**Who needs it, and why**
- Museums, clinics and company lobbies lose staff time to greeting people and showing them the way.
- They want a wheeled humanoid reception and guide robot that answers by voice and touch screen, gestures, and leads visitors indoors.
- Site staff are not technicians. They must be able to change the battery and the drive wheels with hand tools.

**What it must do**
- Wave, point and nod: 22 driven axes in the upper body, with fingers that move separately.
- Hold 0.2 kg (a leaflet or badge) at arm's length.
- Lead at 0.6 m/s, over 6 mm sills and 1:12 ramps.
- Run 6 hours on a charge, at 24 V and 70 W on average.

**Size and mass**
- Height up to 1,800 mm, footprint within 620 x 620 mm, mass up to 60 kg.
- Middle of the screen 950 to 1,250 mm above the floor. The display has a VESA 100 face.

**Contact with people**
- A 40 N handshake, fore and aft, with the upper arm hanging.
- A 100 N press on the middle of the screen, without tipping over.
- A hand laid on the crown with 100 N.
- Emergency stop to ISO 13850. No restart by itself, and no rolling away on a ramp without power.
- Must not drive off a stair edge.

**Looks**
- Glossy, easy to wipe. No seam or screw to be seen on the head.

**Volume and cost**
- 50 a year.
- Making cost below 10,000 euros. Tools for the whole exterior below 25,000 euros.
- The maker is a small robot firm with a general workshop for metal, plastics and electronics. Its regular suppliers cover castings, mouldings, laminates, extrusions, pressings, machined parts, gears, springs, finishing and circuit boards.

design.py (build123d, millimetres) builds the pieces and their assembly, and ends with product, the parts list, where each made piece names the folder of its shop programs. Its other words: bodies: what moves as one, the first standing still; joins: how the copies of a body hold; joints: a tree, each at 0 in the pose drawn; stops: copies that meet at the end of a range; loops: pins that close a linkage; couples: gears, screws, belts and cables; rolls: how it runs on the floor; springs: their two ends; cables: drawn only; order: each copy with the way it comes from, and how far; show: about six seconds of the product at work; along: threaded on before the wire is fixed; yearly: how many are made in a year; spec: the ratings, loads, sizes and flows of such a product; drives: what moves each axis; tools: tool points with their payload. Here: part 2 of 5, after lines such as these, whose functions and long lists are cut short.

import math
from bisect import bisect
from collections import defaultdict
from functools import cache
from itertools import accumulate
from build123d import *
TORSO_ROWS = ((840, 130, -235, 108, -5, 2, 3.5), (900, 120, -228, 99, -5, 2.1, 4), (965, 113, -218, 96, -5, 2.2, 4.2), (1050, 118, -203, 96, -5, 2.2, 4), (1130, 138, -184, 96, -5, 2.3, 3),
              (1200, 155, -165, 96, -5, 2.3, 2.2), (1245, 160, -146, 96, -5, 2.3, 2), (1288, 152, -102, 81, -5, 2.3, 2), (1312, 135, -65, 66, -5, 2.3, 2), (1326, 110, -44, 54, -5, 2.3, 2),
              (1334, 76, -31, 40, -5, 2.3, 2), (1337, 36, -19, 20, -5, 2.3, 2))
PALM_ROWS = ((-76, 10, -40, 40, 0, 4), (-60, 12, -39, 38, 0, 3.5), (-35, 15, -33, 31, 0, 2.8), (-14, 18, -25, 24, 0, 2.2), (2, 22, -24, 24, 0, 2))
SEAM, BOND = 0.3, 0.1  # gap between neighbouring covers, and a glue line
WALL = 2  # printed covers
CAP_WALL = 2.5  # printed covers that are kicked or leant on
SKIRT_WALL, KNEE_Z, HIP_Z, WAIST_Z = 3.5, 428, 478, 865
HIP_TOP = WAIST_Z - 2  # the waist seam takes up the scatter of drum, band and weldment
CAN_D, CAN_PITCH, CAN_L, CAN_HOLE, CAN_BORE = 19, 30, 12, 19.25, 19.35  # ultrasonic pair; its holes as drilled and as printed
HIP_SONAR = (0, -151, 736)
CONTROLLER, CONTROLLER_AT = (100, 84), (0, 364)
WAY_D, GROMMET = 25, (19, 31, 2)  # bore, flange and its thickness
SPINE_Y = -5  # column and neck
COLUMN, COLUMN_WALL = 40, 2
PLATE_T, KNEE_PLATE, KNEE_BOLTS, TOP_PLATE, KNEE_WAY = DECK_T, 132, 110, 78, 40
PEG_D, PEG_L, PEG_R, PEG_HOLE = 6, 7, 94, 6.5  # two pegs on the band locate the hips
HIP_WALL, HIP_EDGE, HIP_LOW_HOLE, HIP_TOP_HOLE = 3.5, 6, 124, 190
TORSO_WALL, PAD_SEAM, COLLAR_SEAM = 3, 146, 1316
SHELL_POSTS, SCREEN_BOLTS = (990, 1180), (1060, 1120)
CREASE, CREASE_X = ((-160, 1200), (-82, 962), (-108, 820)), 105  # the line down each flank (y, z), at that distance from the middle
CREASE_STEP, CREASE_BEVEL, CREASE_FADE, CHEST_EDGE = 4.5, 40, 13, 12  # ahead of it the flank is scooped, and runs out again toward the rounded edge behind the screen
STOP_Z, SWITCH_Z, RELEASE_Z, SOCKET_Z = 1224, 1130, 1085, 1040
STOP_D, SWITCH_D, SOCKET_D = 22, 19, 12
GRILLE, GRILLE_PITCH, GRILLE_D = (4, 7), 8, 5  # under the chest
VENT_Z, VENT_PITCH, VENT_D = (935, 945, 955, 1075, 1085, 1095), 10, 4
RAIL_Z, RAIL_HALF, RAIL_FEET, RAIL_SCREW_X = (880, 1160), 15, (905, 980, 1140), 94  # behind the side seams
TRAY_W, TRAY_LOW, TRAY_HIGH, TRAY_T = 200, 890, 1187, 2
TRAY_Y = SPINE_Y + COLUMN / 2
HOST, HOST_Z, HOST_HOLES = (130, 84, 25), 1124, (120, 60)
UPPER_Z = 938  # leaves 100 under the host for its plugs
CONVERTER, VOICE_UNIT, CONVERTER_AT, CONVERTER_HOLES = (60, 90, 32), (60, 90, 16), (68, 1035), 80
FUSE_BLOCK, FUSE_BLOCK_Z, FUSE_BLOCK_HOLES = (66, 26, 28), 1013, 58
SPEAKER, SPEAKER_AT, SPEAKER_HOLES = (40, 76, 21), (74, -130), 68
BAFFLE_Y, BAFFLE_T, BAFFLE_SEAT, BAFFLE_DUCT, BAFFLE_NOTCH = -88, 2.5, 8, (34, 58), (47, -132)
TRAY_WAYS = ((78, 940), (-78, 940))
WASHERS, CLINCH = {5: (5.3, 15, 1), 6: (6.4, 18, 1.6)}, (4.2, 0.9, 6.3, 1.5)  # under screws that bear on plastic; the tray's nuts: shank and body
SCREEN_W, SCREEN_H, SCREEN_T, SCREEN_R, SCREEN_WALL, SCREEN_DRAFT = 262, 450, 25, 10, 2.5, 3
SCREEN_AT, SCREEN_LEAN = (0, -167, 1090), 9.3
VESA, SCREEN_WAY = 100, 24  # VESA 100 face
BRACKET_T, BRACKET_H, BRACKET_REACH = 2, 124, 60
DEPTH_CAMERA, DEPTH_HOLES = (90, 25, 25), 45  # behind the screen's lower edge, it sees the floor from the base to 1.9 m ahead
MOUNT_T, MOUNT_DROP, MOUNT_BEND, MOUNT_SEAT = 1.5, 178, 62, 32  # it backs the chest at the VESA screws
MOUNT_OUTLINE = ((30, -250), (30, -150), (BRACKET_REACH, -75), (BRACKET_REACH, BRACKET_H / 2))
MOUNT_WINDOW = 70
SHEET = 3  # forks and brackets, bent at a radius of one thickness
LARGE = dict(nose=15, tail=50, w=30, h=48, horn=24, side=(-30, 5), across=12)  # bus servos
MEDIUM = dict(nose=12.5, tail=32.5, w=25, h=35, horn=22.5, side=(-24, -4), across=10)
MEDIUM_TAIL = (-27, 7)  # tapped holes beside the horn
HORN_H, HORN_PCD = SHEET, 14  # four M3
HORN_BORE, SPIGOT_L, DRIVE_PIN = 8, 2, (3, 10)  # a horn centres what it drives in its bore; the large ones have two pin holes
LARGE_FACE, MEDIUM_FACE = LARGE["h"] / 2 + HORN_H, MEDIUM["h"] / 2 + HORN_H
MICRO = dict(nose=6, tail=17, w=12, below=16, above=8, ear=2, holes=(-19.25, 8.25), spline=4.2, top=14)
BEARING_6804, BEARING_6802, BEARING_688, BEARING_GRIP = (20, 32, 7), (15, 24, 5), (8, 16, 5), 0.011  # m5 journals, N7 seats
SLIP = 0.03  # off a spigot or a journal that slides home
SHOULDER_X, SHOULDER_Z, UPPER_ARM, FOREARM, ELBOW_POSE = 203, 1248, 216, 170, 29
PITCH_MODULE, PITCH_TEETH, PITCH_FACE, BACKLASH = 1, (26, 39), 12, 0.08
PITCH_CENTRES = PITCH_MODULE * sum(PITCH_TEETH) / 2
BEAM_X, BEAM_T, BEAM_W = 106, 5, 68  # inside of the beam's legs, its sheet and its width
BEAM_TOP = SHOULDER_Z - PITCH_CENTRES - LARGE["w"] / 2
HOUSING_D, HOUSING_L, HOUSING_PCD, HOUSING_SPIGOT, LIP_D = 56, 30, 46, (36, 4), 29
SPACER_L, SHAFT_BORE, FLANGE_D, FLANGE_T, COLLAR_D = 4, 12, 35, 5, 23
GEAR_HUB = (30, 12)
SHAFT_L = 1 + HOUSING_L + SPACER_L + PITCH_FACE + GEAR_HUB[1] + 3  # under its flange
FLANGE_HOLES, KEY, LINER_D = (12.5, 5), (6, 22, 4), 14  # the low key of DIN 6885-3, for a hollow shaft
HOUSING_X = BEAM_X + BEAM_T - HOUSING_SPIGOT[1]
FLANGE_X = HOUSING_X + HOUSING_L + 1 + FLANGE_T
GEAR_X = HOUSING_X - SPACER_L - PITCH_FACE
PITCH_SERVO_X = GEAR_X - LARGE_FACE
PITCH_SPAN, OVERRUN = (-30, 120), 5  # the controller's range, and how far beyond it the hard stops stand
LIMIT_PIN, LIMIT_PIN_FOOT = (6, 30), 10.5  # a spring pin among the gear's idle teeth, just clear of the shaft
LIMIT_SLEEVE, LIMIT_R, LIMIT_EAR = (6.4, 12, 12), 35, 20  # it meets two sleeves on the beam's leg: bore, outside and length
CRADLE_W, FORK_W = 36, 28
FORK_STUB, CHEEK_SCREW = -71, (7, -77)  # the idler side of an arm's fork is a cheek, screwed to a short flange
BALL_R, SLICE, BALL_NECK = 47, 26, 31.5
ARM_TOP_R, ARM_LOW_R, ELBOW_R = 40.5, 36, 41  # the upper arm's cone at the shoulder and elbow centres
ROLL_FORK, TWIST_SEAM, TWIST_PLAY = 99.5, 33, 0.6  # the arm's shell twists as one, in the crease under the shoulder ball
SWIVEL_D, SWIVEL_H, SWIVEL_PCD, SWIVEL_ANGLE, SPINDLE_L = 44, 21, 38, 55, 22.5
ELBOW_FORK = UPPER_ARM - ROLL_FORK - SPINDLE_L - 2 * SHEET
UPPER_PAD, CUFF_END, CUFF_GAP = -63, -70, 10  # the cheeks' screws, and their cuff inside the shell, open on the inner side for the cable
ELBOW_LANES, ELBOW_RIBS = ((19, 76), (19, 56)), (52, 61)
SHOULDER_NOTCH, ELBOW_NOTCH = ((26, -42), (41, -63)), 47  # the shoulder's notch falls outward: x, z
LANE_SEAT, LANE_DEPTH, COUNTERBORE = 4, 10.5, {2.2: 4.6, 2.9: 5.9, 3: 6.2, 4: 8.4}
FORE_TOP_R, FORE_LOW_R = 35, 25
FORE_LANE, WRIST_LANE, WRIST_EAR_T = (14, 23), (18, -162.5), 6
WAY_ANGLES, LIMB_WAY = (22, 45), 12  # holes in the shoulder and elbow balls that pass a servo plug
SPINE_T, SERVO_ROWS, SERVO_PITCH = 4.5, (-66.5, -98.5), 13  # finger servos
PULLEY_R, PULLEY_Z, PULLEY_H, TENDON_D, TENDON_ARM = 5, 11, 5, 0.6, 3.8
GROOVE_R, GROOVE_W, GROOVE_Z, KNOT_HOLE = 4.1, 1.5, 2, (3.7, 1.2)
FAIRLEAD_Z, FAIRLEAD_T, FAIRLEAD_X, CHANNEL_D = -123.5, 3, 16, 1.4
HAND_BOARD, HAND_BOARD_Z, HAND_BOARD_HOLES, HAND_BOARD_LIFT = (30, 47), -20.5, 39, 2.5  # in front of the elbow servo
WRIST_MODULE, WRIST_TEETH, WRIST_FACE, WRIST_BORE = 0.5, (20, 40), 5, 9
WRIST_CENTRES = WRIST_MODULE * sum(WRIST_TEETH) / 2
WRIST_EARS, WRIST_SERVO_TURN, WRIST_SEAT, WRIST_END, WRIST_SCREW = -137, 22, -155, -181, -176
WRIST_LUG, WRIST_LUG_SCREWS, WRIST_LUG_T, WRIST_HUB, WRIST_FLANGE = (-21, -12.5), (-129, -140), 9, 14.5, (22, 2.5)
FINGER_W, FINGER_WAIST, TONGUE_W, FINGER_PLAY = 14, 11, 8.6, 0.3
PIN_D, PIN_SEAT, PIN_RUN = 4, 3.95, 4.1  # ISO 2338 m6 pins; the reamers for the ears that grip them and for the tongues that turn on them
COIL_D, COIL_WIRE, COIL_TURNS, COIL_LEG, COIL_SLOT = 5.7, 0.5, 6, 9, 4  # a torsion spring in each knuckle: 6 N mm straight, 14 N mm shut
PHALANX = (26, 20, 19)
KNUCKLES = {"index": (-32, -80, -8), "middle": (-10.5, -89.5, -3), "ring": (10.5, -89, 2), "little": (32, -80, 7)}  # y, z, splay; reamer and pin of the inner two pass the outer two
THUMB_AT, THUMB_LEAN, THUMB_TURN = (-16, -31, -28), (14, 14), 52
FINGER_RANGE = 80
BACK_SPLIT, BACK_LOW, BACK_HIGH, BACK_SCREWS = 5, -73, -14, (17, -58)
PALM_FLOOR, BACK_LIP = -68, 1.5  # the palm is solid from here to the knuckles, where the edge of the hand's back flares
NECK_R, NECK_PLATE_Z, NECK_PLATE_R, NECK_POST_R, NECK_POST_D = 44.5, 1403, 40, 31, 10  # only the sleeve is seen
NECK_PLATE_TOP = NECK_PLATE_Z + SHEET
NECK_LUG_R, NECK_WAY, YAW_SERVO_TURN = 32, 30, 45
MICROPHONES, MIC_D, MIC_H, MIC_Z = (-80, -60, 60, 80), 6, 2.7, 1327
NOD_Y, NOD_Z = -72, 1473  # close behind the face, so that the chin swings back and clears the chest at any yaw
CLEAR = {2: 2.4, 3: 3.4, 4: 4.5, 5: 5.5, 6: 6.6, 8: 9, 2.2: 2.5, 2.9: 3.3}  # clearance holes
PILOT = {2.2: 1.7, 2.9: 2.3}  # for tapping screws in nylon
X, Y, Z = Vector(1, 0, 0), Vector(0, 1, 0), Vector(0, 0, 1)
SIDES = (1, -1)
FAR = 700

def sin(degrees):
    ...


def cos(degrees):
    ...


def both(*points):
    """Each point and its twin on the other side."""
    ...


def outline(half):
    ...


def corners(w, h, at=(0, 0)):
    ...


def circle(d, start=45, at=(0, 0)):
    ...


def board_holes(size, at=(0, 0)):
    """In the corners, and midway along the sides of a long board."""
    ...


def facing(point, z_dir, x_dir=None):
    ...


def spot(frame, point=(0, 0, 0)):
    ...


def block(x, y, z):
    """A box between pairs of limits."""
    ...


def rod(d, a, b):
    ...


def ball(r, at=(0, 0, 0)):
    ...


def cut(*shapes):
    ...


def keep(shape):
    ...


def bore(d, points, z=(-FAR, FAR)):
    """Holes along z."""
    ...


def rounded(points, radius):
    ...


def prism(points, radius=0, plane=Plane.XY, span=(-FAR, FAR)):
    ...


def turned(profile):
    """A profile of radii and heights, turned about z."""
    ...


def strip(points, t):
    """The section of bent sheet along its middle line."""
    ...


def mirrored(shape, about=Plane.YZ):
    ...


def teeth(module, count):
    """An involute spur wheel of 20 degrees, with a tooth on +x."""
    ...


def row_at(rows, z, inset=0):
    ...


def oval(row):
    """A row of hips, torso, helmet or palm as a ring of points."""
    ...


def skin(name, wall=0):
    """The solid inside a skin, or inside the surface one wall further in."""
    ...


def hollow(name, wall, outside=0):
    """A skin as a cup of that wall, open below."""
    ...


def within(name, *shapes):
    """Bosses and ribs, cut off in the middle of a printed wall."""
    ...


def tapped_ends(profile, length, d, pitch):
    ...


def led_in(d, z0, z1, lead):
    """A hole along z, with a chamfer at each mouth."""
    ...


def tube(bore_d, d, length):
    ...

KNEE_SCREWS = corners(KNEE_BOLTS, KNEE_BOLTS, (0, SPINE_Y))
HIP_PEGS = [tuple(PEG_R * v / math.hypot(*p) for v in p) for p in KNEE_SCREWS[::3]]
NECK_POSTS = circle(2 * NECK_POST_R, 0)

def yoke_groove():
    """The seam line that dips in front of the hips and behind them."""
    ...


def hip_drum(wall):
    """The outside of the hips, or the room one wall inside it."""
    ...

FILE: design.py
def make_hip_shell():  # rotationally moulded here, with rounded rims
    with BuildPart() as hips:
        add(hip_drum(0))
        cut(hip_drum(HIP_WALL))
        cut(yoke_groove())
        bore(HIP_LOW_HOLE, [(0, SPINE_Y)], (HIP_Z, HIP_Z + 10))
        bore(HIP_TOP_HOLE, [(0, SPINE_Y)], (HIP_TOP - 10, HIP_TOP))
        bore(CLEAR[5], KNEE_SCREWS, (HIP_Z, HIP_Z + 10))
        bore(PEG_HOLE, HIP_PEGS, (HIP_Z, HIP_Z + 10))
        cut(*(rod(CAN_HOLE, (x, -200, HIP_SONAR[2]), (x, -100, HIP_SONAR[2])) for x in (CAN_PITCH / 2, -CAN_PITCH / 2)))
    return hips.part


BACK_Y, TORSO_RIM = TORSO_ROWS[3][3], WAIST_Z + 2 * SEAM
SCREEN = Pos(SCREEN_AT) * Rot(90 - SCREEN_LEAN, 0, 0)  # z out of the glass, y up it
SCREEN_HOLES = ((CLEAR[4], corners(VESA, VESA)), (SCREEN_WAY, [(0, 0)]))
SHELL_HOLES = [(CLEAR[6], 0, z) for z in SHELL_POSTS]
BACK_HOLES = [*SHELL_HOLES, (STOP_D + 0.3, 0, STOP_Z), (SWITCH_D + 0.2, 0, SWITCH_Z), (SWITCH_D + 0.2, 0, RELEASE_Z), (SOCKET_D + 0.2, 0, SOCKET_Z),
              *((VENT_D, s * k * VENT_PITCH, z) for z in VENT_Z for k in (2, 3, 4, 5) for s in SIDES)]


def torso_half(way):
    """The room of the chest (-1) or the back (1), between their seams."""
    return block(PAD_SEAM, (SPINE_Y + way * SEAM / 2, way * FAR), (TORSO_RIM, COLLAR_SEAM))


def sculpted(torso, wall):
    """The torso's skin, or the surface one wall inside it, with the flat that the screen lies on and the scoop ahead of each crease."""
    line = [(y + wall / sin(CREASE_BEVEL), z) for y, z in CREASE]
    ahead = (Plane.YZ.offset(CREASE_X) * rounded([*line, (-300, line[-1][1]), (-300, line[0][1])], 0)).face()
    bevel = Vector(sin(CREASE_BEVEL), cos(CREASE_BEVEL)) * 60
    scoop = Solid.extrude(Pos(-bevel) * ahead, bevel * 2) - Pos(0, -CREASE_FADE) * skin("torso", wall + CREASE_STEP)
    with BuildPart() as body:
        add(torso)
        cut(SCREEN * block(FAR, FAR, (-SCREEN_T - wall, FAR)))
        flat = body.faces().filter_by(GeomType.PLANE).sort_by(Axis.Y)[0]
        fillet(flat.edges().filter_by(GeomType.LINE, reverse=True), CHEST_EDGE - wall)
        cut(scoop, scoop.mirror(Plane.YZ))
    return body.part


@cache
def chest_body(wall):
    return sculpted(skin("torso", wall), wall)


def make_chest_shell():  # clamped between the screen and its brackets, vacuum formed here
    with BuildPart() as chest:
        add(chest_body(0))
        keep(torso_half(-1))
        cut(chest_body(TORSO_WALL))
        cut(*(SCREEN * rod(d, (*p, 0), (*p, -2 * SCREEN_T)) for d, points in SCREEN_HOLES for p in points))
    return chest.part


def make_back_shell():
    with BuildPart() as back:
        add(hollow("torso", TORSO_WALL))
        keep(torso_half(1))
        cut(*(rod(d, (x, 0, z), (x, 200, z)) for d, x, z in BACK_HOLES))
    return back.part


RAIL_SCREWS = [(RAIL_SCREW_X, z) for z in RAIL_FEET]


@cache
def make_seam_rail_left():  # screwed to the tray; the edges of chest and back both lie on it
    with BuildPart() as rail:
        add(hollow("torso", TORSO_WALL + CAP_WALL, TORSO_WALL + SEAM))
        keep(block((0, FAR), (SPINE_Y - RAIL_HALF, TRAY_Y), RAIL_Z))
        for x, z in RAIL_SCREWS:
            add(block((x - 5, FAR), (TRAY_Y - 10, TRAY_Y), (z - 7, z + 7)) & skin("torso", TORSO_WALL + CAP_WALL / 2))
            cut(rod(PILOT[2.9], (x, 0, z), (x, TRAY_Y, z)))
    return rail.part


def make_seam_rail_right():
    return mirrored(make_seam_rail_left())


SPEAKER_EARS = [(0, s * SPEAKER_HOLES / 2) for s in SIDES]
SPEAKERS = [Pos(*p, TORSO_RIM + BAFFLE_SEAT) for p in both(SPEAKER_AT)]


def make_speaker_baffle():  # the floor of the chest, bonded in: the loudspeakers speak down through its grilles, and the depth camera looks through its notch
    with BuildPart() as baffle:
        add(block(PAD_SEAM, (-FAR, BAFFLE_Y), (TORSO_RIM, TORSO_RIM + BAFFLE_SEAT)))
        cut(block(SPEAKER_AT[0] - SPEAKER[0] / 2, FAR, (TORSO_RIM + BAFFLE_T, SHOULDER_Z)), prism(outline(((BAFFLE_NOTCH[0], -FAR), BAFFLE_NOTCH)), 4, span=(0, SHOULDER_Z)))
        keep(chest_body(TORSO_WALL + BOND))
        for seat in SPEAKERS:
            cut(seat * prism(outline([(BAFFLE_DUCT[0] / 2, s * BAFFLE_DUCT[1] / 2) for s in (-1, 1)]), 4, span=(BAFFLE_T - BAFFLE_SEAT, 0)))
            cut(*(seat * rod(PILOT[2.9], (*p, 0), (*p, -BAFFLE_SEAT)) for p in SPEAKER_EARS))
            cut(*(seat * place * rod(GRILLE_D, (0, 0, 0), -Z * BAFFLE_SEAT) for place in GridLocations(GRILLE_PITCH, GRILLE_PITCH, *GRILLE).local_locations))
    return baffle.part


PAD_FLOOR, PAD_RIM = HOUSING_X + HOUSING_L, 1
PAD_SCREWS = circle(HOUSING_PCD)[::2]


@cache
def make_shoulder_pad_left():
    """The dished socket round the shoulder ball."""
    axis, neck = facing((0, 0, SHOULDER_Z), X, Y), BALL_NECK + 1
    dish = axis * turned([(0, PAD_FLOOR + WALL), (neck, PAD_FLOOR + WALL), (neck, 150), (neck + 10, 151.5), (neck + 26, 162), (0, 162)])
    with BuildPart() as pad:
        add(skin("torso"))
        keep(block((PAD_SEAM + SEAM + PAD_RIM, FAR), FAR, (1000, 1400)))
        extrude(pad.faces().filter_by(GeomType.PLANE)[0], amount=PAD_RIM)  # a rim in place of a feather edge
        add(axis * rod(2 * (neck + WALL), Z * PAD_FLOOR, Z * (PAD_SEAM + WALL)))
        cut(dish, axis * rod(FLANGE_D + 2, Z * 100, Z * 150), *(axis * rod(CLEAR[3], (*p, 100), (*p, 150)) for p in PAD_SCREWS))
    return pad.part


def make_shoulder_pad_right():
    return mirrored(make_shoulder_pad_left())


NECK_LUGS = circle(2 * NECK_LUG_R, YAW_SERVO_TURN + 90)[::2]


def make_neck_collar():
    top, axis = NECK_PLATE_TOP + 3, Pos(0, SPINE_Y)
    with BuildPart() as collar:
        add(hollow("torso", CAP_WALL))
        keep(block(FAR, FAR, (COLLAR_SEAM + SEAM, 1400)))
        with BuildSketch():  # takes off the feather edge of its rim
            with BuildLine():
                Spline([p[:2] for p in oval(row_at(TORSO_ROWS, COLLAR_SEAM + 1.2))], periodic=True)
            make_face()
        extrude(amount=top, dir=Z, mode=Mode.INTERSECT)
        add(axis * turned([(0, COLLAR_SEAM + 2), (NECK_R + 3, COLLAR_SEAM + 2), (NECK_R + 2.5, 1330), (NECK_R + 1, 1338), (NECK_R, 1344), (NECK_R, top), (0, top)]))
        add(within("torso", *(rod(MIC_D + 4, (x, SPINE_Y, MIC_Z), (x, SPINE_Y, 1340)) for x in MICROPHONES)))
        cut(axis * rod(2 * (NECK_R - WALL), Z * 1300, Z * 1500))
        for x, y in NECK_LUGS:
            add(axis * Rot(0, 0, math.degrees(math.atan2(y, x))) * block((NECK_LUG_R - 5, NECK_R - 1), 5, (NECK_PLATE_TOP, top)))
        bore(CLEAR[3], [(x, SPINE_Y + y) for x, y in NECK_LUGS], (1400, 1500))
        bore(MIC_D + 0.2, [(x, SPINE_Y) for x in MICROPHONES], (1300, MIC_Z + MIC_H))
        bore(3, [(x, SPINE_Y) for x in MICROPHONES], (1300, 1400))  # sound ports
    return collar.part


CONVERTER_SCREWS = both(*((CONVERTER_AT[0], CONVERTER_AT[1] + s * CONVERTER_HOLES / 2) for s in SIDES))
BACK_UNITS = corners(*HOST_HOLES, (0, HOST_Z)) + board_holes(CONTROLLER, (0, UPPER_Z)) + both((FUSE_BLOCK_HOLES / 2, FUSE_BLOCK_Z))


def make_host_tray():  # lies flat; its y is the robot's height
    with BuildPart() as tray:
        add(prism(outline(((TRAY_W / 2, TRAY_LOW), (TRAY_W / 2, TRAY_HIGH))), 10, span=(0, TRAY_T)))
        bore(CLEAR[6], [(0, z) for z in SHELL_POSTS])
        bore(WAY_D, TRAY_WAYS)
        bore(CLEAR[2.9], both(*RAIL_SCREWS))
        bore(CLINCH[0], BACK_UNITS + CONVERTER_SCREWS)
    return tray.part


def screen_body(wall, past=0):
    """The screen housing's outside, or the room one wall inside it."""
    lean = math.tan(math.radians(SCREEN_DRAFT))
    with BuildPart() as body:
        for z in (wall - SCREEN_T, past):
            with BuildSketch(Plane.XY.offset(z)):
                RectangleRounded(SCREEN_W + 2 * (z * lean - wall), SCREEN_H + 2 * (z * lean - wall), SCREEN_R + z * lean - wall)
        loft()
        fillet(body.edges().group_by(Axis.Z)[0], 5 - wall)
    return body.part


def make_screen_housing():
    with BuildPart() as housing:
        add(screen_body(0))
        cut(screen_body(SCREEN_WALL, 1))
        for d, points in SCREEN_HOLES:
            bore(d, points)
    return housing.part


MOUNT_Z = -SCREEN_T - TORSO_WALL - MOUNT_T / 2
BRACKET_Z = MOUNT_Z - (MOUNT_T + BRACKET_T) / 2


@cache
def make_screen_bracket_left():  # in the screen's frame
    x, z = COLUMN / 2 + BRACKET_T / 2, BRACKET_Z
    bolts = [spot(SCREEN.inverse(), (0, SPINE_Y, height)) for height in SCREEN_BOLTS]
    with BuildPart() as bracket:
        extrude(Plane.XZ * strip([(BRACKET_REACH, z), (x, z), (x, -200)], BRACKET_T), amount=BRACKET_H / 2, both=True)
        keep(prism([(-BRACKET_H / 2, 0), (-BRACKET_H / 2, z - 20), (bolts[0].Y - 14, bolts[0].Z - 12), (bolts[1].Y + 14, bolts[1].Z - 12), (BRACKET_H / 2, z - 20), (BRACKET_H / 2, 0)], 6, Plane.YZ))
        bore(CLEAR[4], corners(VESA, VESA)[:2])
        cut(*(rod(CLEAR[6], p, p + X * COLUMN) for p in bolts))
    return bracket.part


def make_screen_bracket_right():
    return mirrored(make_screen_bracket_left())


MOUNT_FLAP = Pos(0, -MOUNT_DROP, MOUNT_Z) * Rot(MOUNT_BEND, 0, 0) * Pos(0, -MOUNT_SEAT)  # z is the camera's line of sight
DEPTH_SEAT, DEPTH_SCREWS = SCREEN * MOUNT_FLAP * Pos(0, 0, MOUNT_T / 2), both((DEPTH_HOLES / 2, 0))


def make_camera_mount():  # in the screen's frame
    end = spot(MOUNT_FLAP, -Y * DEPTH_CAMERA[1] / 2)
    with BuildPart() as mount:
        extrude(Plane.YZ * strip([(VESA, MOUNT_Z), (-MOUNT_DROP, MOUNT_Z), (end.Y, end.Z)], MOUNT_T), amount=VESA, both=True)
        keep(prism(outline(MOUNT_OUTLINE), 4))
        bore(CLEAR[4], corners(VESA, VESA))
        bore(MOUNT_WINDOW, [(0, 0)])
        cut(*(MOUNT_FLAP * rod(CLEAR[3], (*p, -MOUNT_T), (*p, MOUNT_T)) for p in DEPTH_SCREWS))
    return mount.part


# ================================================================ shoulders and arms
HORN = circle(HORN_PCD)
HOUSING_SCREWS = circle(HOUSING_PCD)
FLANGE_SCREWS = corners(*(2 * v for v in FLANGE_HOLES))
SWIVEL_SCREWS = corners(SWIVEL_PCD * cos(SWIVEL_ANGLE), SWIVEL_PCD * sin(SWIVEL_ANGLE))
TAIL_SCREWS = [(MEDIUM_TAIL[0], s * MEDIUM_TAIL[1]) for s in SIDES]
PITCH_SERVO_SCREWS = both(*((PITCH_SERVO_X + s * LARGE["across"], y) for y in LARGE["side"] for s in SIDES))
BEAM_POSTS = [(x, SPINE_Y + y) for x, y in NECK_POSTS]
LIMIT_LEAD = OVERRUN + math.degrees(math.asin((LIMIT_PIN[0] + LIMIT_SLEEVE[1]) / 2 / LIMIT_R))
LIMIT_SCREWS = [(-LIMIT_R * cos(angle), LIMIT_R * sin(angle)) for angle in (PITCH_SPAN[0] - LIMIT_LEAD, PITCH_SPAN[1] + LIMIT_LEAD)]
NECK_POST_L = NECK_PLATE_Z - BEAM_TOP
M3_THREAD, M3_DRILL = 9, 11.5


def blind_threads(points, face, way):
    bore(3, points, (face, face + way * M3_THREAD))
    bore(2.5, points, (face, face + way * M3_DRILL))


PINION_SEAT = BEARING_688[1] - BEARING_GRIP


def make_shoulder_beam():  # its origin is on the shoulder axis; the two seats in each leg are reamed together after bending, and set the gears' centres
    x, z = BEAM_X + BEAM_T / 2, BEAM_TOP - SHOULDER_Z - BEAM_T / 2
    with BuildPart() as beam:
        extrude(Plane.XZ * strip([(-x, 0), (-x, z), (x, z), (x, 0)], BEAM_T), amount=BEAM_W / 2, both=True)
        add([rod(BEAM_W, X * s * BEAM_X, X * s * (BEAM_X + BEAM_T)) for s in SIDES])
        add([rod(LIMIT_EAR, (s * BEAM_X, *LIMIT_SCREWS[1]), (s * (BEAM_X + BEAM_T), *LIMIT_SCREWS[1])) for s in SIDES])
        add(prism(outline(((BEAM_X - 20, SPINE_Y - TOP_PLATE / 2), (BEAM_X - 20, 0))), 5, span=(z - BEAM_T / 2, z + BEAM_T / 2)))
        cut(rod(HOUSING_SPIGOT[0], -X * FAR, X * FAR), rod(PINION_SEAT, (-FAR, 0, -PITCH_CENTRES), (FAR, 0, -PITCH_CENTRES)), *(rod(CLEAR[3], (-FAR, *p), (FAR, *p)) for p in HOUSING_SCREWS))
        cut(*(rod(6, (-FAR, *p), (FAR, *p)) for p in LIMIT_SCREWS))
        bore(CLEAR[5], BEAM_POSTS)
        bore(CLEAR[3], PITCH_SERVO_SCREWS)
    return beam.part


SEAT_R, LEAD = (BEARING_6804[1] - BEARING_GRIP) / 2, 0.4
HOUSING_BORE = ((SEAT_R + LEAD, 0), (SEAT_R, LEAD), (SEAT_R, BEARING_6804[2]), (LIP_D / 2, BEARING_6804[2]))
HOUSING_PILOT = (HOUSING_SPIGOT[0] - SLIP) / 2
HOUSING_OUTSIDE = ((HOUSING_PILOT - LEAD, 0), (HOUSING_PILOT, LEAD), (HOUSING_PILOT, HOUSING_SPIGOT[1]), (HOUSING_D / 2 - 0.5, HOUSING_SPIGOT[1]), (HOUSING_D / 2, HOUSING_SPIGOT[1] + 0.5),
                   (HOUSING_D / 2, HOUSING_L - 0.5), (HOUSING_D / 2 - 0.5, HOUSING_L))


def two_seats(length):
    """The bore of a housing with a bearing in each end, from its far face back to z = 0."""
    return [*((r, length - z) for r, z in HOUSING_BORE), *reversed(HOUSING_BORE)]


def make_shoulder_housing():  # N7 seats for two 6804 bearings
    with BuildPart() as housing:
        add(turned([*HOUSING_OUTSIDE, *two_seats(HOUSING_L)]))
        blind_threads(HOUSING_SCREWS, HOUSING_SPIGOT[1], 1)
        blind_threads(HOUSING_SCREWS, HOUSING_L, -1)
    return housing.part


JOURNAL_R = (BEARING_6804[0] + BEARING_GRIP) / 2
CIRCLIP_20, CIRCLIP_15 = (19, 1.2), (14.3, 1)  # DIN 471: groove and thickness
GEAR_SEAT = 3 - SHAFT_L  # the gear's far face
KEY_DEPTH, KEY_AT = 2.5, GEAR_SEAT + (PITCH_FACE + GEAR_HUB[1]) / 2
SHAFT_PROFILE = ((JOURNAL_R - 0.5, -SHAFT_L), (JOURNAL_R, 0.5 - SHAFT_L), (JOURNAL_R, GEAR_SEAT - 1.3), (CIRCLIP_20[0] / 2, GEAR_SEAT - 1.3), (CIRCLIP_20[0] / 2, GEAR_SEAT), (JOURNAL_R, GEAR_SEAT),
                 (JOURNAL_R, -1), (COLLAR_D / 2, -1), (COLLAR_D / 2, 0), (FLANGE_D / 2, 0), (FLANGE_D / 2, FLANGE_T - 0.5), (FLANGE_D / 2 - 0.5, FLANGE_T))

def make_shoulder_shaft():  # the arm's cable runs through it
    with BuildPart() as shaft:
        add(turned([(SHAFT_BORE / 2, -SHAFT_L), *SHAFT_PROFILE, (SHAFT_BORE / 2, FLANGE_T)]))
        with BuildSketch(Plane((JOURNAL_R - KEY_DEPTH, 0, KEY_AT), Z, X)):
            SlotOverall(KEY[1], KEY[0])
        extrude(amount=JOURNAL_R, mode=Mode.SUBTRACT)
        bore(3, FLANGE_SCREWS)
    return shaft.part


SPACER_BORE = BEARING_6804[0] + 0.2


def make_gear_spacer():
    return tube(SPACER_BORE, COLLAR_D, SPACER_L)


KEYWAY_TO = BEARING_6804[0] / 2 + 1.8
GEAR_BORE = BEARING_6804[0] + 0.04
HUB_PROFILE = ((GEAR_HUB[0] / 2 - 0.5, -GEAR_HUB[1]), (GEAR_HUB[0] / 2, 0.5 - GEAR_HUB[1]), (GEAR_HUB[0] / 2, 0))


def make_shoulder_gear():
    with BuildPart() as gear:
        extrude(teeth(PITCH_MODULE, PITCH_TEETH[1]), amount=PITCH_FACE, dir=Z)
        add(turned([(0, -GEAR_HUB[1]), *HUB_PROFILE, (0, 0)]))
        cut(led_in(GEAR_BORE, -GEAR_HUB[1], PITCH_FACE, LEAD))
        cut(block((0, KEYWAY_TO), KEY[0] / 2, FAR))
        cut(rod(LIMIT_PIN[0], (0, 0, PITCH_FACE / 2), (-FAR, 0, PITCH_FACE / 2)))
    return gear.part


SPIGOT_R, PINION_JOURNAL, PINION_L = (HORN_BORE - SLIP) / 2, (BEARING_688[0] - SLIP) / 2, BEAM_X + BEAM_T - GEAR_X
SPIGOT_PROFILE = ((SPIGOT_R - LEAD, -SPIGOT_L), (SPIGOT_R, LEAD - SPIGOT_L), (SPIGOT_R, 0))
PINION_PROFILE = ((PINION_JOURNAL - LEAD, PINION_L), (PINION_JOURNAL, PINION_L - LEAD), (PINION_JOURNAL, PITCH_FACE))
DRIVE_PINS = both((HORN_PCD / 2, 0))


def make_shoulder_pinion():  # centred in the horn and driven by two pins; its journal runs in a bearing in the beam's leg
    with BuildPart() as pinion:
        extrude(teeth(PITCH_MODULE, PITCH_TEETH[0]), amount=PITCH_FACE, dir=Z)
        add([turned([(0, -SPIGOT_L), *SPIGOT_PROFILE, (0, 0)]), turned([(0, PINION_L), *PINION_PROFILE, (0, PITCH_FACE)])])
        bore(CLEAR[3], HORN)
        bore(DRIVE_PIN[0], DRIVE_PINS)
    return pinion.part


CRADLE_WEB, CRADLE_TIP = FLANGE_X + SHEET - SHOULDER_X, LARGE["side"][0] + 7  # from the ball's centre
CRADLE_SCREWS = [(LARGE["side"][0], s * LARGE["across"]) for s in SIDES]
BALL_SCREWS, BALL_SEAT = [(LARGE["side"][1], s * LARGE["across"]) for s in SIDES], 4


def make_roll_cradle():
    x, z = CRADLE_WEB - SHEET / 2, LARGE["w"] / 2 + SHEET / 2
    with BuildPart() as cradle:
        extrude(Plane.XZ * strip([(CRADLE_TIP, -z), (x, -z), (x, z), (CRADLE_TIP, z)], SHEET), amount=CRADLE_W / 2, both=True)
        cut(rod(LINER_D, -X * FAR, (0, 0, 0)), *(rod(CLEAR[3], (-FAR, *p), (0, *p)) for p in FLANGE_SCREWS))
        bore(CLEAR[3], CRADLE_SCREWS)
    return cradle.part


def make_shoulder_ball():
    cheek, under = math.sqrt(BALL_R**2 - SLICE**2) + 0.6, -LARGE["w"] / 2
    with BuildPart() as shell:
        add([ball(BALL_R), rod(2 * BALL_NECK, X * (CRADLE_WEB - 4), (0, 0, 0))])
        cut(ball(BALL_R - WALL), rod(2 * (BALL_NECK - WALL), -X * FAR, (0, 0, 0)))
        cut(*(block((-cheek, FAR), (s * SLICE, s * FAR), FAR) for s in SIDES), block((-cheek, 0), FAR, BALL_NECK / 2))
        add([rod(9, (*p, under), (*p, -FAR)) & ball(BALL_R - WALL / 2) for p in BALL_SCREWS])
        bore(CLEAR[3], BALL_SCREWS, (-FAR, 0))
        bore(COUNTERBORE[3], BALL_SCREWS, (-FAR, under - BALL_SEAT))
        cut(Rot(0, -WAY_ANGLES[0], 0) * rod(LIMB_WAY, (0, 0, 0), -Z * FAR))
    return shell.part


CHEEK_SCREWS = both(CHEEK_SCREW)


def fork(inside, reach, stub=0):
    """Bent legs that lie on a servo's horn and idler disc, on the y axis; the web is below them. With a stub, the leg on +y ends there, one sheet further in."""
    leg, web = inside + SHEET / 2, -reach - SHEET / 2
    idler = leg - SHEET if stub else leg
    with BuildPart() as part:
        extrude(Plane.YZ * strip([(-leg, 0), (-leg, web), (idler, web), (idler, stub)], SHEET), amount=FORK_W / 2, both=True)
        add([rod(FORK_W, Y * s * inside, Y * s * (inside + SHEET)) for s in SIDES[bool(stub):]])
        cut(*(rod(CLEAR[3], (x, -FAR, z), (x, FAR, z)) for x, z in HORN), *(rod(3, (x, 0, z), (x, FAR, z)) for x, z in CHEEK_SCREWS))
    return part.part


def make_fork_cheek():
    with BuildPart() as cheek:
        with BuildSketch():
            Rectangle(FORK_W, ELBOW_FORK + SHEET, align=(Align.CENTER, Align.MAX))
            Circle(FORK_W / 2)
        extrude(amount=SHEET)
        bore(CLEAR[3], HORN + CHEEK_SCREWS)
        bore(3, [(0, UPPER_PAD)])
    return cheek.part


def swivel_holes(span):
    bore(LIP_D, [(0, 0)], span)
    bore(CLEAR[3], SWIVEL_SCREWS + TAIL_SCREWS, span)


def make_roll_fork():
    web = (-ROLL_FORK - SHEET, -ROLL_FORK)
    with BuildPart() as part:
        add(fork(LARGE_FACE, ROLL_FORK, FORK_STUB))
        add([rod(SWIVEL_D + 2, Z * web[0], Z * web[1]) & block(FAR, LARGE_FACE - 2 * SHEET - 0.5, FAR), prism(corners(2 * MEDIUM["tail"], MEDIUM["w"])[2:] + [(0, -MEDIUM["w"] / 2), (0, MEDIUM["w"] / 2)], 3, span=web)])
        swivel_holes(web)
        cut(rod(3, (0, -FAR, UPPER_PAD), (0, FAR, UPPER_PAD)))
    return part.part


def make_elbow_fork():
    with BuildPart() as part:
        add(fork(LARGE_FACE, ELBOW_FORK, FORK_STUB))
        bore(CLEAR[3], HORN)
    return part.part


SWIVEL_OUTSIDE = ((SWIVEL_D / 2 - 0.3, 0), (SWIVEL_D / 2, 0.3), (SWIVEL_D / 2, SWIVEL_H - 0.5), (SWIVEL_D / 2 - 0.5, SWIVEL_H))
SPINDLE_PROFILE = (*SPIGOT_PROFILE, (JOURNAL_R - LEAD, 0), (JOURNAL_R, LEAD), (JOURNAL_R, SWIVEL_H), (COLLAR_D / 2, SWIVEL_H), (COLLAR_D / 2, SPINDLE_L - 0.3), (COLLAR_D / 2 - 0.3, SPINDLE_L))


def make_swivel_housing():  # N7 seats for a spaced pair of 6804 bearings, which take the bending in the upper arms and the neck
    with BuildPart() as housing:
        add(turned([*SWIVEL_OUTSIDE, *two_seats(SWIVEL_H)]))
        blind_threads(SWIVEL_SCREWS, 0, 1)
    return housing.part


def make_swivel_spindle():
    with BuildPart() as spindle:
        add(turned([(0, -SPIGOT_L), *SPINDLE_PROFILE, (0, SPINDLE_L)]))
        bore(CLEAR[3], HORN)
    return spindle.part


def limb(ball_r, r0, r1, length, end, wall=0):
    """A ball, and a cone that runs from its centre to the height `end`."""
    r = r0 + (r1 - r0) * abs(end) / length
    with BuildPart() as part:
        with BuildSketch(Plane.XZ):
            Circle(ball_r - wall)
            add(rounded([(0, 0), (r0 - wall, 0), (r - wall, end), (0, end)][:: 1 if end > 0 else -1], 0))
            split(bisect_by=Plane.YZ)
        revolve(axis=Axis.Z)
    return part.part


def half_cover(way, *sizes):
    """The front (-1) or back (1) half of a limb's shell. It returns the solid that ribs are cut off by."""
    add(limb(*sizes))
    cut(limb(*sizes, WALL))
    keep(block(FAR, (way * SEAM / 2, way * FAR), FAR))
    return limb(*sizes, WALL / 2)


def lanes(points, way, inside, d=2.9, gap=0):
    """Bosses for screws that go in from the back and draw the front half on."""
    ends = [(Vector(x, way * gap, z), Y * way) for x, z in points]
    add([rod(COUNTERBORE[d] + 2.1, p, p + v * 60) & inside for p, v in ends])
    if way < 0:
        cut(*(rod(PILOT[d], p, p + v * LANE_DEPTH) for p, v in ends))
    else:
        cut(*(rod(CLEAR[d], p, p + v * 60) for p, v in ends), *(rod(COUNTERBORE[d], p + v * LANE_SEAT, p + v * 60) for p, v in ends))


UPPER_SEAT, ELBOW_LIP = LARGE_FACE + SHEET + 3, 22


def arm_r(z):
    """The upper arm's radius, at a height from the shoulder's centre."""
    return ARM_TOP_R + (ARM_TOP_R - ARM_LOW_R) * z / UPPER_ARM


def cheek_body(wall):
    """The shoulder's ball, drawn down to the arm's shell, and the cuff that runs on inside it, flat behind the notch."""
    r, cuff, (back, _), (_, floor) = BALL_R - wall, WALL + TWIST_PLAY + wall, *SHOULDER_NOTCH
    rim = (arm_r(-TWIST_SEAM) - wall / 2, wall - TWIST_SEAM)
    with BuildPart() as body:
        with BuildSketch(Plane.XZ):
            with BuildLine():
                CenterArc((0, 0), r, 0, 90)
                TangentArc((r, 0), rim, tangent=(0, -1))
                Polyline(rim, (arm_r(-TWIST_SEAM) - cuff, rim[1]), (arm_r(CUFF_END) - cuff, CUFF_END), (0, CUFF_END), (0, r))
            make_face()
        revolve(axis=Axis.Z)
        cut(block((back - wall, FAR), LARGE_FACE, (floor - wall, 0)))
    return body.part


@cache
def make_shoulder_cheek_right():  # as seen from outside the arm; screwed to a leg of the roll fork
    leg, inside = LARGE_FACE + SHEET, cheek_body(WALL / 2)
    with BuildPart() as cheek:
        add(cheek_body(0))
        cut(cheek_body(WALL))
        keep(block(FAR, (SEAM / 2, FAR), FAR))
        cut(block(FAR, LARGE_FACE, (-TWIST_SEAM - 2 * SEAM, FAR)), block((-FAR, 0), CUFF_GAP, FAR))
        cut(ball(BALL_R + 0.5) & block(FAR, LARGE_FACE, FAR))
        add(rod(10, (0, leg, UPPER_PAD), (0, 60, UPPER_PAD)) & inside)
        add([block((s * (FORK_W / 2 + 0.2), s * (FORK_W / 2 + WALL)), (LARGE_FACE + 0.5, 60), (CUFF_END, -TWIST_SEAM)) & inside for s in SIDES])
        cut(rod(CLEAR[3], Z * UPPER_PAD, (0, 60, UPPER_PAD)), rod(COUNTERBORE[3], (0, UPPER_SEAT, UPPER_PAD), (0, 60, UPPER_PAD)))
    return cheek.part


def make_shoulder_cheek_left():
    return mirrored(make_shoulder_cheek_right(), Plane.XZ)


@cache
def upper_cover(way):
    """Half of the shell that runs from the shoulder ball down over the elbow, which is its origin."""
    half, web, shoulder = (way * SEAM / 2, way * FAR), ELBOW_FORK + SHEET, Pos(0, 0, UPPER_ARM)
    (back, _), (_, floor) = SHOULDER_NOTCH
    with BuildPart() as cover:
        inside = half_cover(way, ELBOW_R, ARM_LOW_R, ARM_TOP_R, UPPER_ARM, UPPER_ARM - TWIST_SEAM - 2 * SEAM)
        cut(ball(ELBOW_R + 0.5) & block(LARGE_FACE, FAR, FAR))
        cut(shoulder * prism([*SHOULDER_NOTCH, (BALL_R, floor), (BALL_R, 0), (back, 0)], 0, Plane.XZ, (-SLICE, SLICE)), shoulder * rod(2 * BALL_NECK + 8, -X * FAR, (0, 0, 0)))
        if way < 0:
            cut(prism(outline(((LARGE_FACE, -20), (LARGE_FACE, ELBOW_NOTCH))), 5, Plane.XZ))
        else:
            cut(block(LARGE_FACE, FAR, (0, ELBOW_LIP)))  # takes off the feather edge over the ball
        for s in SIDES:  # ribs that grip the fork
            add([block((s * (LARGE_FACE - 3), s * FAR), half, (z, z + WALL)) & inside for z in (*ELBOW_RIBS, web)])
            cut(block((s * (LARGE_FACE - 0.1), s * (LARGE_FACE + SHEET + 0.1)), FORK_W / 2, (ELBOW_RIBS[0], web)))
        if way > 0:
            add([block((s * 15, s * (LARGE_FACE - 2 * SHEET - 0.5)), half, (ELBOW_FORK - WALL, ELBOW_FORK)) & inside for s in SIDES])
        lanes(both(*ELBOW_LANES), way, inside)
    return cover.part


def make_upper_front_left():
    return upper_cover(-1)


def make_upper_back_left():
    return upper_cover(1)


def make_upper_front_right():
    return mirrored(upper_cover(-1))


def make_upper_back_right():
    return mirrored(upper_cover(1))


def forearm_cover(way):
    cheek = math.sqrt(ELBOW_R**2 - SLICE**2) + 0.6
    with BuildPart() as cover:
        inside = half_cover(way, ELBOW_R, FORE_TOP_R, FORE_LOW_R, FOREARM, -FOREARM)
        # Ribs grip the elbow servo, the frame and the wrist housing, so that the covers carry the hand
        rib = lambda z, t, start=SEAM / 2: block(FAR, (way * start, way * FAR), (z, z + t)) & inside
        case, cradle = block(LARGE["h"] / 2 + BOND, LARGE["w"] / 2 + BOND, FAR), block(FRAME_HALF + BOND, LARGE["w"] / 2 + FRAME_T + BOND, FAR)
        leads = block(11, (-FAR, SPINE_HALF + 1 if way > 0 else 0), FAR)
        add([rib(4, 4, LARGE["horn"] / 2 + 0.5) - case, rib(0.5 - LARGE["tail"], FRAME_T) - case - (cradle if way > 0 else cradle + leads),
             rib(-LARGE["tail"] - 2 * FRAME_T - BOND, FRAME_T, LARGE["w"] / 2) - leads,
             *(rib(z, WRIST_FLANGE[1]) - rod(2 * (r + BOND), -Z * FAR, Z * FAR) for z, r in ((WRIST_SEAT - WRIST_FLANGE[1], WRIST_FLANGE[0]), (0.5 - FOREARM, WRIST_HUB)))])
        for s in SIDES:
            cut(rod(2 * cheek, X * s * SLICE, X * s * FAR), block((s * SLICE, s * FAR), FAR, (-cheek - 0.2 if way < 0 else -LARGE_FACE - 1, FAR)))
        lanes(both(FORE_LANE), way, inside)
        lanes(both(WRIST_LANE), way, inside, 2.2, WRIST_EAR_T / 2)
        if way < 0:
            cut(Rot(WAY_ANGLES[1], 0, 0) * rod(LIMB_WAY, (0, 0, 0), Z * FAR))
    return cover.part


def make_forearm_front():
    return forearm_cover(-1)


def make_forearm_back():
    return forearm_cover(1)


FINGERS = ("thumb", "index", "middle", "ring", "little")
FINGER_SERVOS = [facing((s * SPINE_T / 2, y, z), X * s, Z) for s, z, ys in ((1, SERVO_ROWS[0], (-SERVO_PITCH, 0, SERVO_PITCH)), (-1, SERVO_ROWS[1], (-SERVO_PITCH, 0))) for y in ys]
WRIST_SERVO = facing((0, WRIST_CENTRES, WRIST_EARS), -Z, (cos(WRIST_SERVO_TURN), sin(WRIST_SERVO_TURN), 0))
MICRO_SCREWS = [(x, 0) for x in MICRO["holes"]]
LUG_SCREWS = [(sum(WRIST_LUG) / 2, z) for z in WRIST_LUG_SCREWS]
FRAME_T, FRAME_HALF, SPINE_HALF = 3, 17, 22.5
HAND_BOARD_SEAT = facing((0, -LARGE["w"] / 2 - FRAME_T - HAND_BOARD_LIFT, HAND_BOARD_Z), -Y, X)
HAND_BOARD_SCREWS = [(0, s * HAND_BOARD_HOLES / 2) for s in SIDES]


def tendon_start(seat):
    """Where a tendon leaves its pulley."""
    return spot(seat, (0, -GROOVE_R - TENDON_D / 2, PULLEY_Z + GROOVE_Z))


def fairlead(seat):
    start = tendon_start(seat)
    return (math.copysign(FAIRLEAD_X, start.X), 0.65 * start.Y - 3)


def make_forearm_frame():
    side, tail, low = LARGE["w"] / 2, -LARGE["tail"], SERVO_ROWS[1] - MICRO["tail"] - 4.5
    with BuildPart() as frame:
        add(block(FRAME_HALF, side + FRAME_T, (tail - FRAME_T, CRADLE_TIP)))
        cut(block(FAR, side, (tail, 0)), *(block((s * 5, s * 13), 8, FAR) for s in SIDES))
        cut(*(rod(CLEAR[3], (x, -FAR, z), (x, FAR, z)) for z, x in CRADLE_SCREWS))
        wall = -HAND_BOARD_LIFT - FRAME_T
        add([HAND_BOARD_SEAT * shape for shape in (block(6, HAND_BOARD[1] / 2, (wall, -HAND_BOARD_LIFT)), *(rod(6.5, (*p, wall), (*p, 0)) for p in HAND_BOARD_SCREWS))])
        cut(*(HAND_BOARD_SEAT * rod(PILOT[2.9], (*p, wall), (*p, 0)) for p in HAND_BOARD_SCREWS))
        end = WRIST_LUG_SCREWS[1] - 5
        add(prism([(-SPINE_HALF, tail - 0.5), (-SPINE_HALF, low), (WRIST_LUG[0], end), (WRIST_LUG[1], end), (WRIST_LUG[1], low), (SPINE_HALF, low), (SPINE_HALF, tail - 0.5)], 0, Plane.YZ, (-SPINE_T / 2, SPINE_T / 2)))
        shelf, reach = (FAIRLEAD_Z, FAIRLEAD_Z + FAIRLEAD_T), FORE_TOP_R + (FORE_TOP_R - FORE_LOW_R) * FAIRLEAD_Z / FOREARM - WALL - 0.2
        add([prism([(-30, -30), (30, -30), (30, 10.5), (11, 10.5), (0, 2), (-30, 2)], span=shelf) & rod(2 * reach, -Z * FAR, Z * FAR), block(SPINE_T / 2, (WRIST_LUG[1], 2), (shelf[0], low))])
        bore(CHANNEL_D, [fairlead(seat) for seat in FINGER_SERVOS], shelf)
        for seat in FINGER_SERVOS:
            cut(seat * block((-MICRO["tail"] - 0.2, MICRO["nose"] + 0.2), SERVO_PITCH / 2, 10), *(seat * rod(PILOT[2.2], (*p, -10), (*p, 10)) for p in MICRO_SCREWS))
        cut(*(rod(CLEAR[2.9], (-10, *p), (10, *p)) for p in LUG_SCREWS))
    return frame.part


WRIST_SEAT_D, WRIST_FLOAT = BEARING_6802[1] + BOND, 0.5


def make_wrist_housing():  # two 6802 bearings are bonded into it; the lower seat is deeper than its bearing, which sets against the circlip
    seat, w, hub, flange = WRIST_SEAT_D / 2, BEARING_6802[2], WRIST_HUB, WRIST_FLANGE[0]
    with BuildPart() as housing:
        add(turned([(seat + LEAD, WRIST_SEAT), (seat, WRIST_SEAT - LEAD), (seat, WRIST_SEAT - w), (seat - 1.2, WRIST_SEAT - w), (seat - 1.2, w + WRIST_FLOAT - FOREARM), (seat, w + WRIST_FLOAT - FOREARM),
                    (seat, LEAD - FOREARM), (seat + LEAD, -FOREARM), (hub, -FOREARM), (hub, WRIST_SEAT - WRIST_FLANGE[1]), (flange, WRIST_SEAT - WRIST_FLANGE[1]), (flange, WRIST_SEAT)]))
        add([block((s * (hub - 1), s * (flange - 0.5)), WRIST_EAR_T / 2, (WRIST_LANE[1] - 4, WRIST_SEAT)) for s in SIDES])
        add(block((SPINE_T / 2, SPINE_T / 2 + WRIST_LUG_T), WRIST_LUG, (WRIST_SEAT - 1, WRIST_LUG_SCREWS[0] + 4)) & rod(2 * flange, -Z * FAR, Z * FAR))
        for x in MICRO["holes"]:
            add(WRIST_SERVO * block((x - 2.1, x + 2.1), 4, (MICRO["ear"], WRIST_EARS - WRIST_SEAT + 1)) & rod(2 * flange, -Z * FAR, Z * FAR))
            cut(WRIST_SERVO * rod(PILOT[2.2], (x, 0, 0), (x, 0, 8)))
        cut(*(rod(PILOT[2.9], (0, *p), (20, *p)) for p in LUG_SCREWS), *(rod(CLEAR[2.2], (x, -10, z), (x, 10, z)) for x, z in both(WRIST_LANE)))
    return housing.part


WRIST_GEAR = (WRIST_EARS - PULLEY_Z - WRIST_FACE + FOREARM, WRIST_EARS - PULLEY_Z + FOREARM)  # heights above the wrist
WRIST_R, WRIST_COLLAR = (BEARING_6802[0] + BEARING_GRIP) / 2, 17.5
WRIST_PROFILE = ((WRIST_R - 0.5, WRIST_END + FOREARM), (WRIST_R, WRIST_END + FOREARM + 0.5), (WRIST_R, -1.1), (CIRCLIP_15[0] / 2, -1.1), (CIRCLIP_15[0] / 2, 0), (WRIST_R, 0), (WRIST_R, WRIST_SEAT + FOREARM),
                 (WRIST_COLLAR / 2, WRIST_SEAT + FOREARM), (WRIST_COLLAR / 2, WRIST_GEAR[0]))
PALM_SCREW_Z, PALM_SEAT, PALM_SOCKET = WRIST_SCREW + FOREARM, WRIST_BORE / 2 + 6, BEARING_6802[0] + 0.1


def make_wrist_shaft():  # the tendons run through it
    with BuildPart() as shaft:
        add(turned([(0, WRIST_END + FOREARM), *WRIST_PROFILE, (0, WRIST_GEAR[0])]))
        extrude(Plane.XY.offset(WRIST_GEAR[0]) * teeth(WRIST_MODULE, WRIST_TEETH[1]), amount=WRIST_FACE, dir=Z)
        bore(WRIST_BORE, [(0, 0)])
        cut(rod(3, Z * PALM_SCREW_Z, (-FAR, 0, PALM_SCREW_Z)))
    return shaft.part


SPLINE_TEETH, SPLINE_DEPTH, SPLINE_PLAY, DRIVE_DEPTH = 21, 0.25, 0.02, MICRO["top"] - PULLEY_Z


def serration(play=0):
    """The corners of a micro servo's 21-tooth spline."""
    radii = [(MICRO["spline"] + play) / 2 - SPLINE_DEPTH * (k % 2) for k in range(2 * SPLINE_TEETH)]
    return [(r * cos(180 * k / SPLINE_TEETH), r * sin(180 * k / SPLINE_TEETH)) for k, r in enumerate(radii)]


def make_wrist_pinion():
    with BuildPart() as pinion:
        extrude(teeth(WRIST_MODULE, WRIST_TEETH[0]), amount=WRIST_FACE, dir=Z)
        cut(prism(serration(SPLINE_PLAY), span=(0, DRIVE_DEPTH)))
        bore(CLEAR[2], [(0, 0)])
    return pinion.part


def make_tendon_pulley():
    low, high = GROOVE_Z - GROOVE_W / 2, GROOVE_Z + GROOVE_W / 2
    with BuildPart() as pulley:
        add(turned([(CLEAR[2] / 2, 0), (PULLEY_R, 0), (PULLEY_R, low), (GROOVE_R, low), (GROOVE_R, high), (PULLEY_R, high), (PULLEY_R, PULLEY_H), (CLEAR[2] / 2, PULLEY_H)]))
        cut(prism(serration(SPLINE_PLAY), span=(0, DRIVE_DEPTH)))
        bore(KNOT_HOLE[1], [(KNOT_HOLE[0], 0)])  # the tendon is tied through here, after one dead turn
    return pulley.part


# ================================================================ hands
FINGER_R, KNUCKLE_R, KNUCKLE_STOP = FINGER_W / 2, 5.7, 0.15
FINGER_ROOTS = {"thumb": Pos(THUMB_AT) * Rot(-THUMB_LEAN[0], THUMB_LEAN[1], 0) * Rot(0, 0, -THUMB_TURN), **{name: Pos(0, y, z) * Rot(splay, 0, 0) for name, (y, z, splay) in KNUCKLES.items()}}
THUMB_STUB, TENDON_END = 23, 12


def knuckle_room(way):
    """What is cut from a segment that lies above (1) or below (-1) a pin, so that the finger curls toward -x and stops when it is straight."""
    room = FINGER_R + FINGER_PLAY
    points = [(0, 0), (-room / math.tan(math.radians(FINGER_RANGE / 2 + 2)), room), (-20, room), (-20, -20), (20, -20), (20, KNUCKLE_STOP), (0, KNUCKLE_STOP)]
    return prism([(x, way * z) for x, z in points], 0, Plane.XZ, (-room, room))


def tongue(frame=Location()):
    """The far end of a segment: a tongue, slotted for the spring and the tendon."""
    cut(frame * knuckle_room(1), *(frame * rod(2 * (KNUCKLE_R + FINGER_PLAY), Y * s * TONGUE_W / 2, Y * s * (FINGER_R + FINGER_PLAY)) for s in SIDES))
    add(frame * rod(2 * KNUCKLE_R, -Y * TONGUE_W / 2, Y * TONGUE_W / 2))
    cut(frame * rod(PIN_RUN, -Y * FINGER_R, Y * FINGER_R), frame * rod(2 * KNUCKLE_R + 0.2, -Y * COIL_SLOT / 2, Y * COIL_SLOT / 2))


def clevis():
    """The near end of a segment: two ears that the pin is pressed into."""
    gap = TONGUE_W / 2 + FINGER_PLAY
    cut(knuckle_room(-1), rod(2 * (KNUCKLE_R + FINGER_PLAY), -Y * gap, Y * gap))
    add([Rot(s * 90, 0, 0) * turned([(0, gap), (KNUCKLE_R, gap), (KNUCKLE_R, FINGER_R - 1.2), (KNUCKLE_R - 1, FINGER_R), (0, FINGER_R)]) for s in SIDES])
    cut(rod(PIN_SEAT, -Y * FAR, Y * FAR))


def channels(reach):
    """From a pin along a segment: the tendon's way on the palm's side, and the slot that a spring's leg bears in."""
    wall = (COIL_D + COIL_WIRE) / 2
    return [rod(CHANNEL_D, (-TENDON_ARM, 0, 0), (-TENDON_ARM, 0, reach)), block((wall - CHANNEL_D, wall), COIL_SLOT / 2, (0, reach))]


def phalanx(length):
    """A segment that is waisted between its two knuckles."""
    r, collar = FINGER_R - 0.1, 4
    with BuildPart() as part:
        with BuildSketch(Plane.XZ):
            with BuildLine():
                Polyline((r, collar - length), (r, -length), (0, -length), (0, 0), (r, 0), (r, -collar))
                Spline((r, -collar), (FINGER_WAIST / 2, -length / 2), (r, collar - length), tangents=((0, -1), (0, -1)))
            make_face()
        revolve(axis=Axis.Z)
        clevis()
        tongue(Pos(0, 0, -length))
        cut(*channels(-length))
    return part.part


def make_finger_root():
    return phalanx(PHALANX[0])


def make_finger_middle():
    return phalanx(PHALANX[1])


def make_finger_tip():
    with BuildPart() as tip:
        add(turned([(0, 0), (FINGER_R - 0.1, 0), (FINGER_R - 0.1, -7), (FINGER_WAIST / 2 - 0.5, -PHALANX[2]), (0, -PHALANX[2])]))
        fillet(tip.edges().group_by(Axis.Z)[0], FINGER_WAIST / 2 - 1)
        clevis()
        cut(*channels(-TENDON_END))
        cut(rod(2.6, (-FAR, 0, -TENDON_END), (COIL_D / 2 + COIL_WIRE, 0, -TENDON_END)))  # takes the tendon's knot
    return tip.part


def palm_x(y, z):
    """How far the back of the hand stands from its middle plane."""
    _, half, front, back, _, n = row_at(PALM_ROWS, z)
    return half * (1 - (y / (front if y < 0 else back)) ** n) ** (1 / n)


@cache
def palm_shell():
    room = skin("palm", WALL) & block(FAR, FAR, (PALM_FLOOR, BACK_HIGH - WALL))
    ys = [KNUCKLES[name][0] for name in FINGERS[1:]]
    furrows = []
    for y in ((a + b) / 2 for a, b in zip(ys, ys[1:])):
        near, far = (Vector(palm_x(y * share, z) + lift, y * share, z) for share, z, lift in ((0.6, -26, 4.2), (1, BACK_LOW, 3)))
        furrows.append(rod(8, near, far + (far - near) * 0.2))
    return skin("palm") - room - furrows


BACK_HOLES_AT = [(s * BACK_SCREWS[0], BACK_SCREWS[1]) for s in SIDES]
BACK_JOINT, BACK_SEAT = 1, -2


def finger_stub(name):
    """What carries a finger's first pin, and how far up its tendon channels run."""
    thumb = name == "thumb"
    reach = THUMB_STUB if thumb else PALM_FLOOR - KNUCKLES[name][1] - 1
    with BuildPart() as stub:
        add(turned([(0, 0), (FINGER_R - 0.1, 0), (FINGER_R, reach - 2), (FINGER_R - 3, reach), (0, reach)]))
        tongue()
    return FINGER_ROOTS[name] * stub.part, 11.5 if thumb else reach + 2


THUMB_DUCT = spot(FINGER_ROOTS["thumb"], Z * 13)
THUMB_INLET = Vector(-3, -8, THUMB_DUCT.Z - 5)
THUMB_BALL = (spot(FINGER_ROOTS["thumb"], Z * 15), (-6, -13, -11))  # joins the thumb's stub to the solid wrist


@cache
def make_palm_left():
    stubs = {name: finger_stub(name) for name in FINGERS}
    with BuildPart() as palm:
        add(palm_shell())
        cut(*(root * (knuckle_room(1) + rod(FINGER_W + 2 * FINGER_PLAY, -Y * (FINGER_R + FINGER_PLAY), Y * (FINGER_R + FINGER_PLAY))) for root in FINGER_ROOTS.values()))
        for name in ("index", "little"):  # the outer knuckles lie open to the side
            y = KNUCKLES[name][0]
            cut(block(FAR, (y, 2 * y), (-FAR, BACK_LOW)))
            cut(block(FAR, (y + math.copysign(FINGER_R - 1, y), 2 * y), (-FAR, BACK_LOW + WALL / 2)))
        add([*(stub for stub, _ in stubs.values()), rod(FINGER_W - 1, *THUMB_BALL), *within("palm", *(rod(7, (BACK_JOINT, *p), (-FAR, *p)) for p in BACK_HOLES_AT))])
        cut(block(FAR, FAR, (-2 * SEAM, FAR)), block((BACK_SPLIT, FAR), FAR, (BACK_LOW, BACK_HIGH)), block((0, FAR), WALL, (BACK_HIGH - 2 * WALL, BACK_HIGH)))
        cut(*(FINGER_ROOTS[name] * way for name, (_, reach) in stubs.items() for way in channels(reach)),
            ball(4.6, THUMB_DUCT) + rod(5, THUMB_DUCT, THUMB_INLET),
            *(rod(CLEAR[2.2], (BACK_JOINT, *p), (-FAR, *p)) + rod(COUNTERBORE[2.2], (BACK_SEAT, *p), (-FAR, *p)) for p in BACK_HOLES_AT))
        socket = PALM_SOCKET / 2
        cut(turned([(0, 0), (12.5, 0), (12.5, -2), (socket + 0.5, -2), (socket, -2.5), (socket, WRIST_END + FOREARM), (WRIST_BORE / 2, WRIST_END + FOREARM), (WRIST_BORE / 2, BACK_HIGH - 2 * WALL), (0, BACK_HIGH - 2 * WALL)])
            + rod(CLEAR[3], Z * PALM_SCREW_Z, (-FAR, 0, PALM_SCREW_Z)) + rod(COUNTERBORE[3], (-PALM_SEAT, 0, PALM_SCREW_Z), (-FAR, 0, PALM_SCREW_Z)))
    return palm.part


def make_palm_right():
    return mirrored(make_palm_left())


@cache
def make_hand_back_left():
    with BuildPart() as back:
        for z, grow in ((BACK_LOW, BACK_LIP), (PALM_FLOOR - 0.5, -0.5)):
            _, half, front, rear, *shape = row_at(PALM_ROWS, z)
            with BuildSketch(Plane.XY.offset(z)):
                with BuildLine():
                    Spline([p[:2] for p in oval((z, half + grow, front - grow, rear + grow, *shape))], periodic=True)
                make_face()
        loft()
        add(palm_shell())
        keep(block((BACK_SPLIT + SEAM / 2, FAR), FAR, (BACK_LOW + SEAM / 2, BACK_HIGH - SEAM / 2)))
        add([rod(5.5, (BACK_JOINT, *p), (palm_x(*p) - 1.6, *p)) for p in BACK_HOLES_AT])
        cut(*(rod(PILOT[2.2], (BACK_JOINT, *p), (BACK_JOINT + 7.5, *p)) for p in BACK_HOLES_AT))
    return back.part


def make_hand_back_right():
    return mirrored(make_hand_back_left())


# ================================================================ neck and head
NECK_POST_PROFILE = ((NECK_POST_D / 2, NECK_POST_L), (NECK_POST_D / 2, 0))
YAW_SEAT = Pos(0, SPINE_Y, NECK_PLATE_Z) * Rot(0, 0, YAW_SERVO_TURN)  # the servo's tail lies between two posts
NECK_FOOT = NECK_PLATE_TOP + SPINDLE_L
NOD_SCREWS = both(*((MEDIUM["across"], NOD_Z + z) for z in MEDIUM["side"]))


def make_neck_post():
    return tapped_ends(NECK_POST_PROFILE, NECK_POST_L, 5, 0.8)
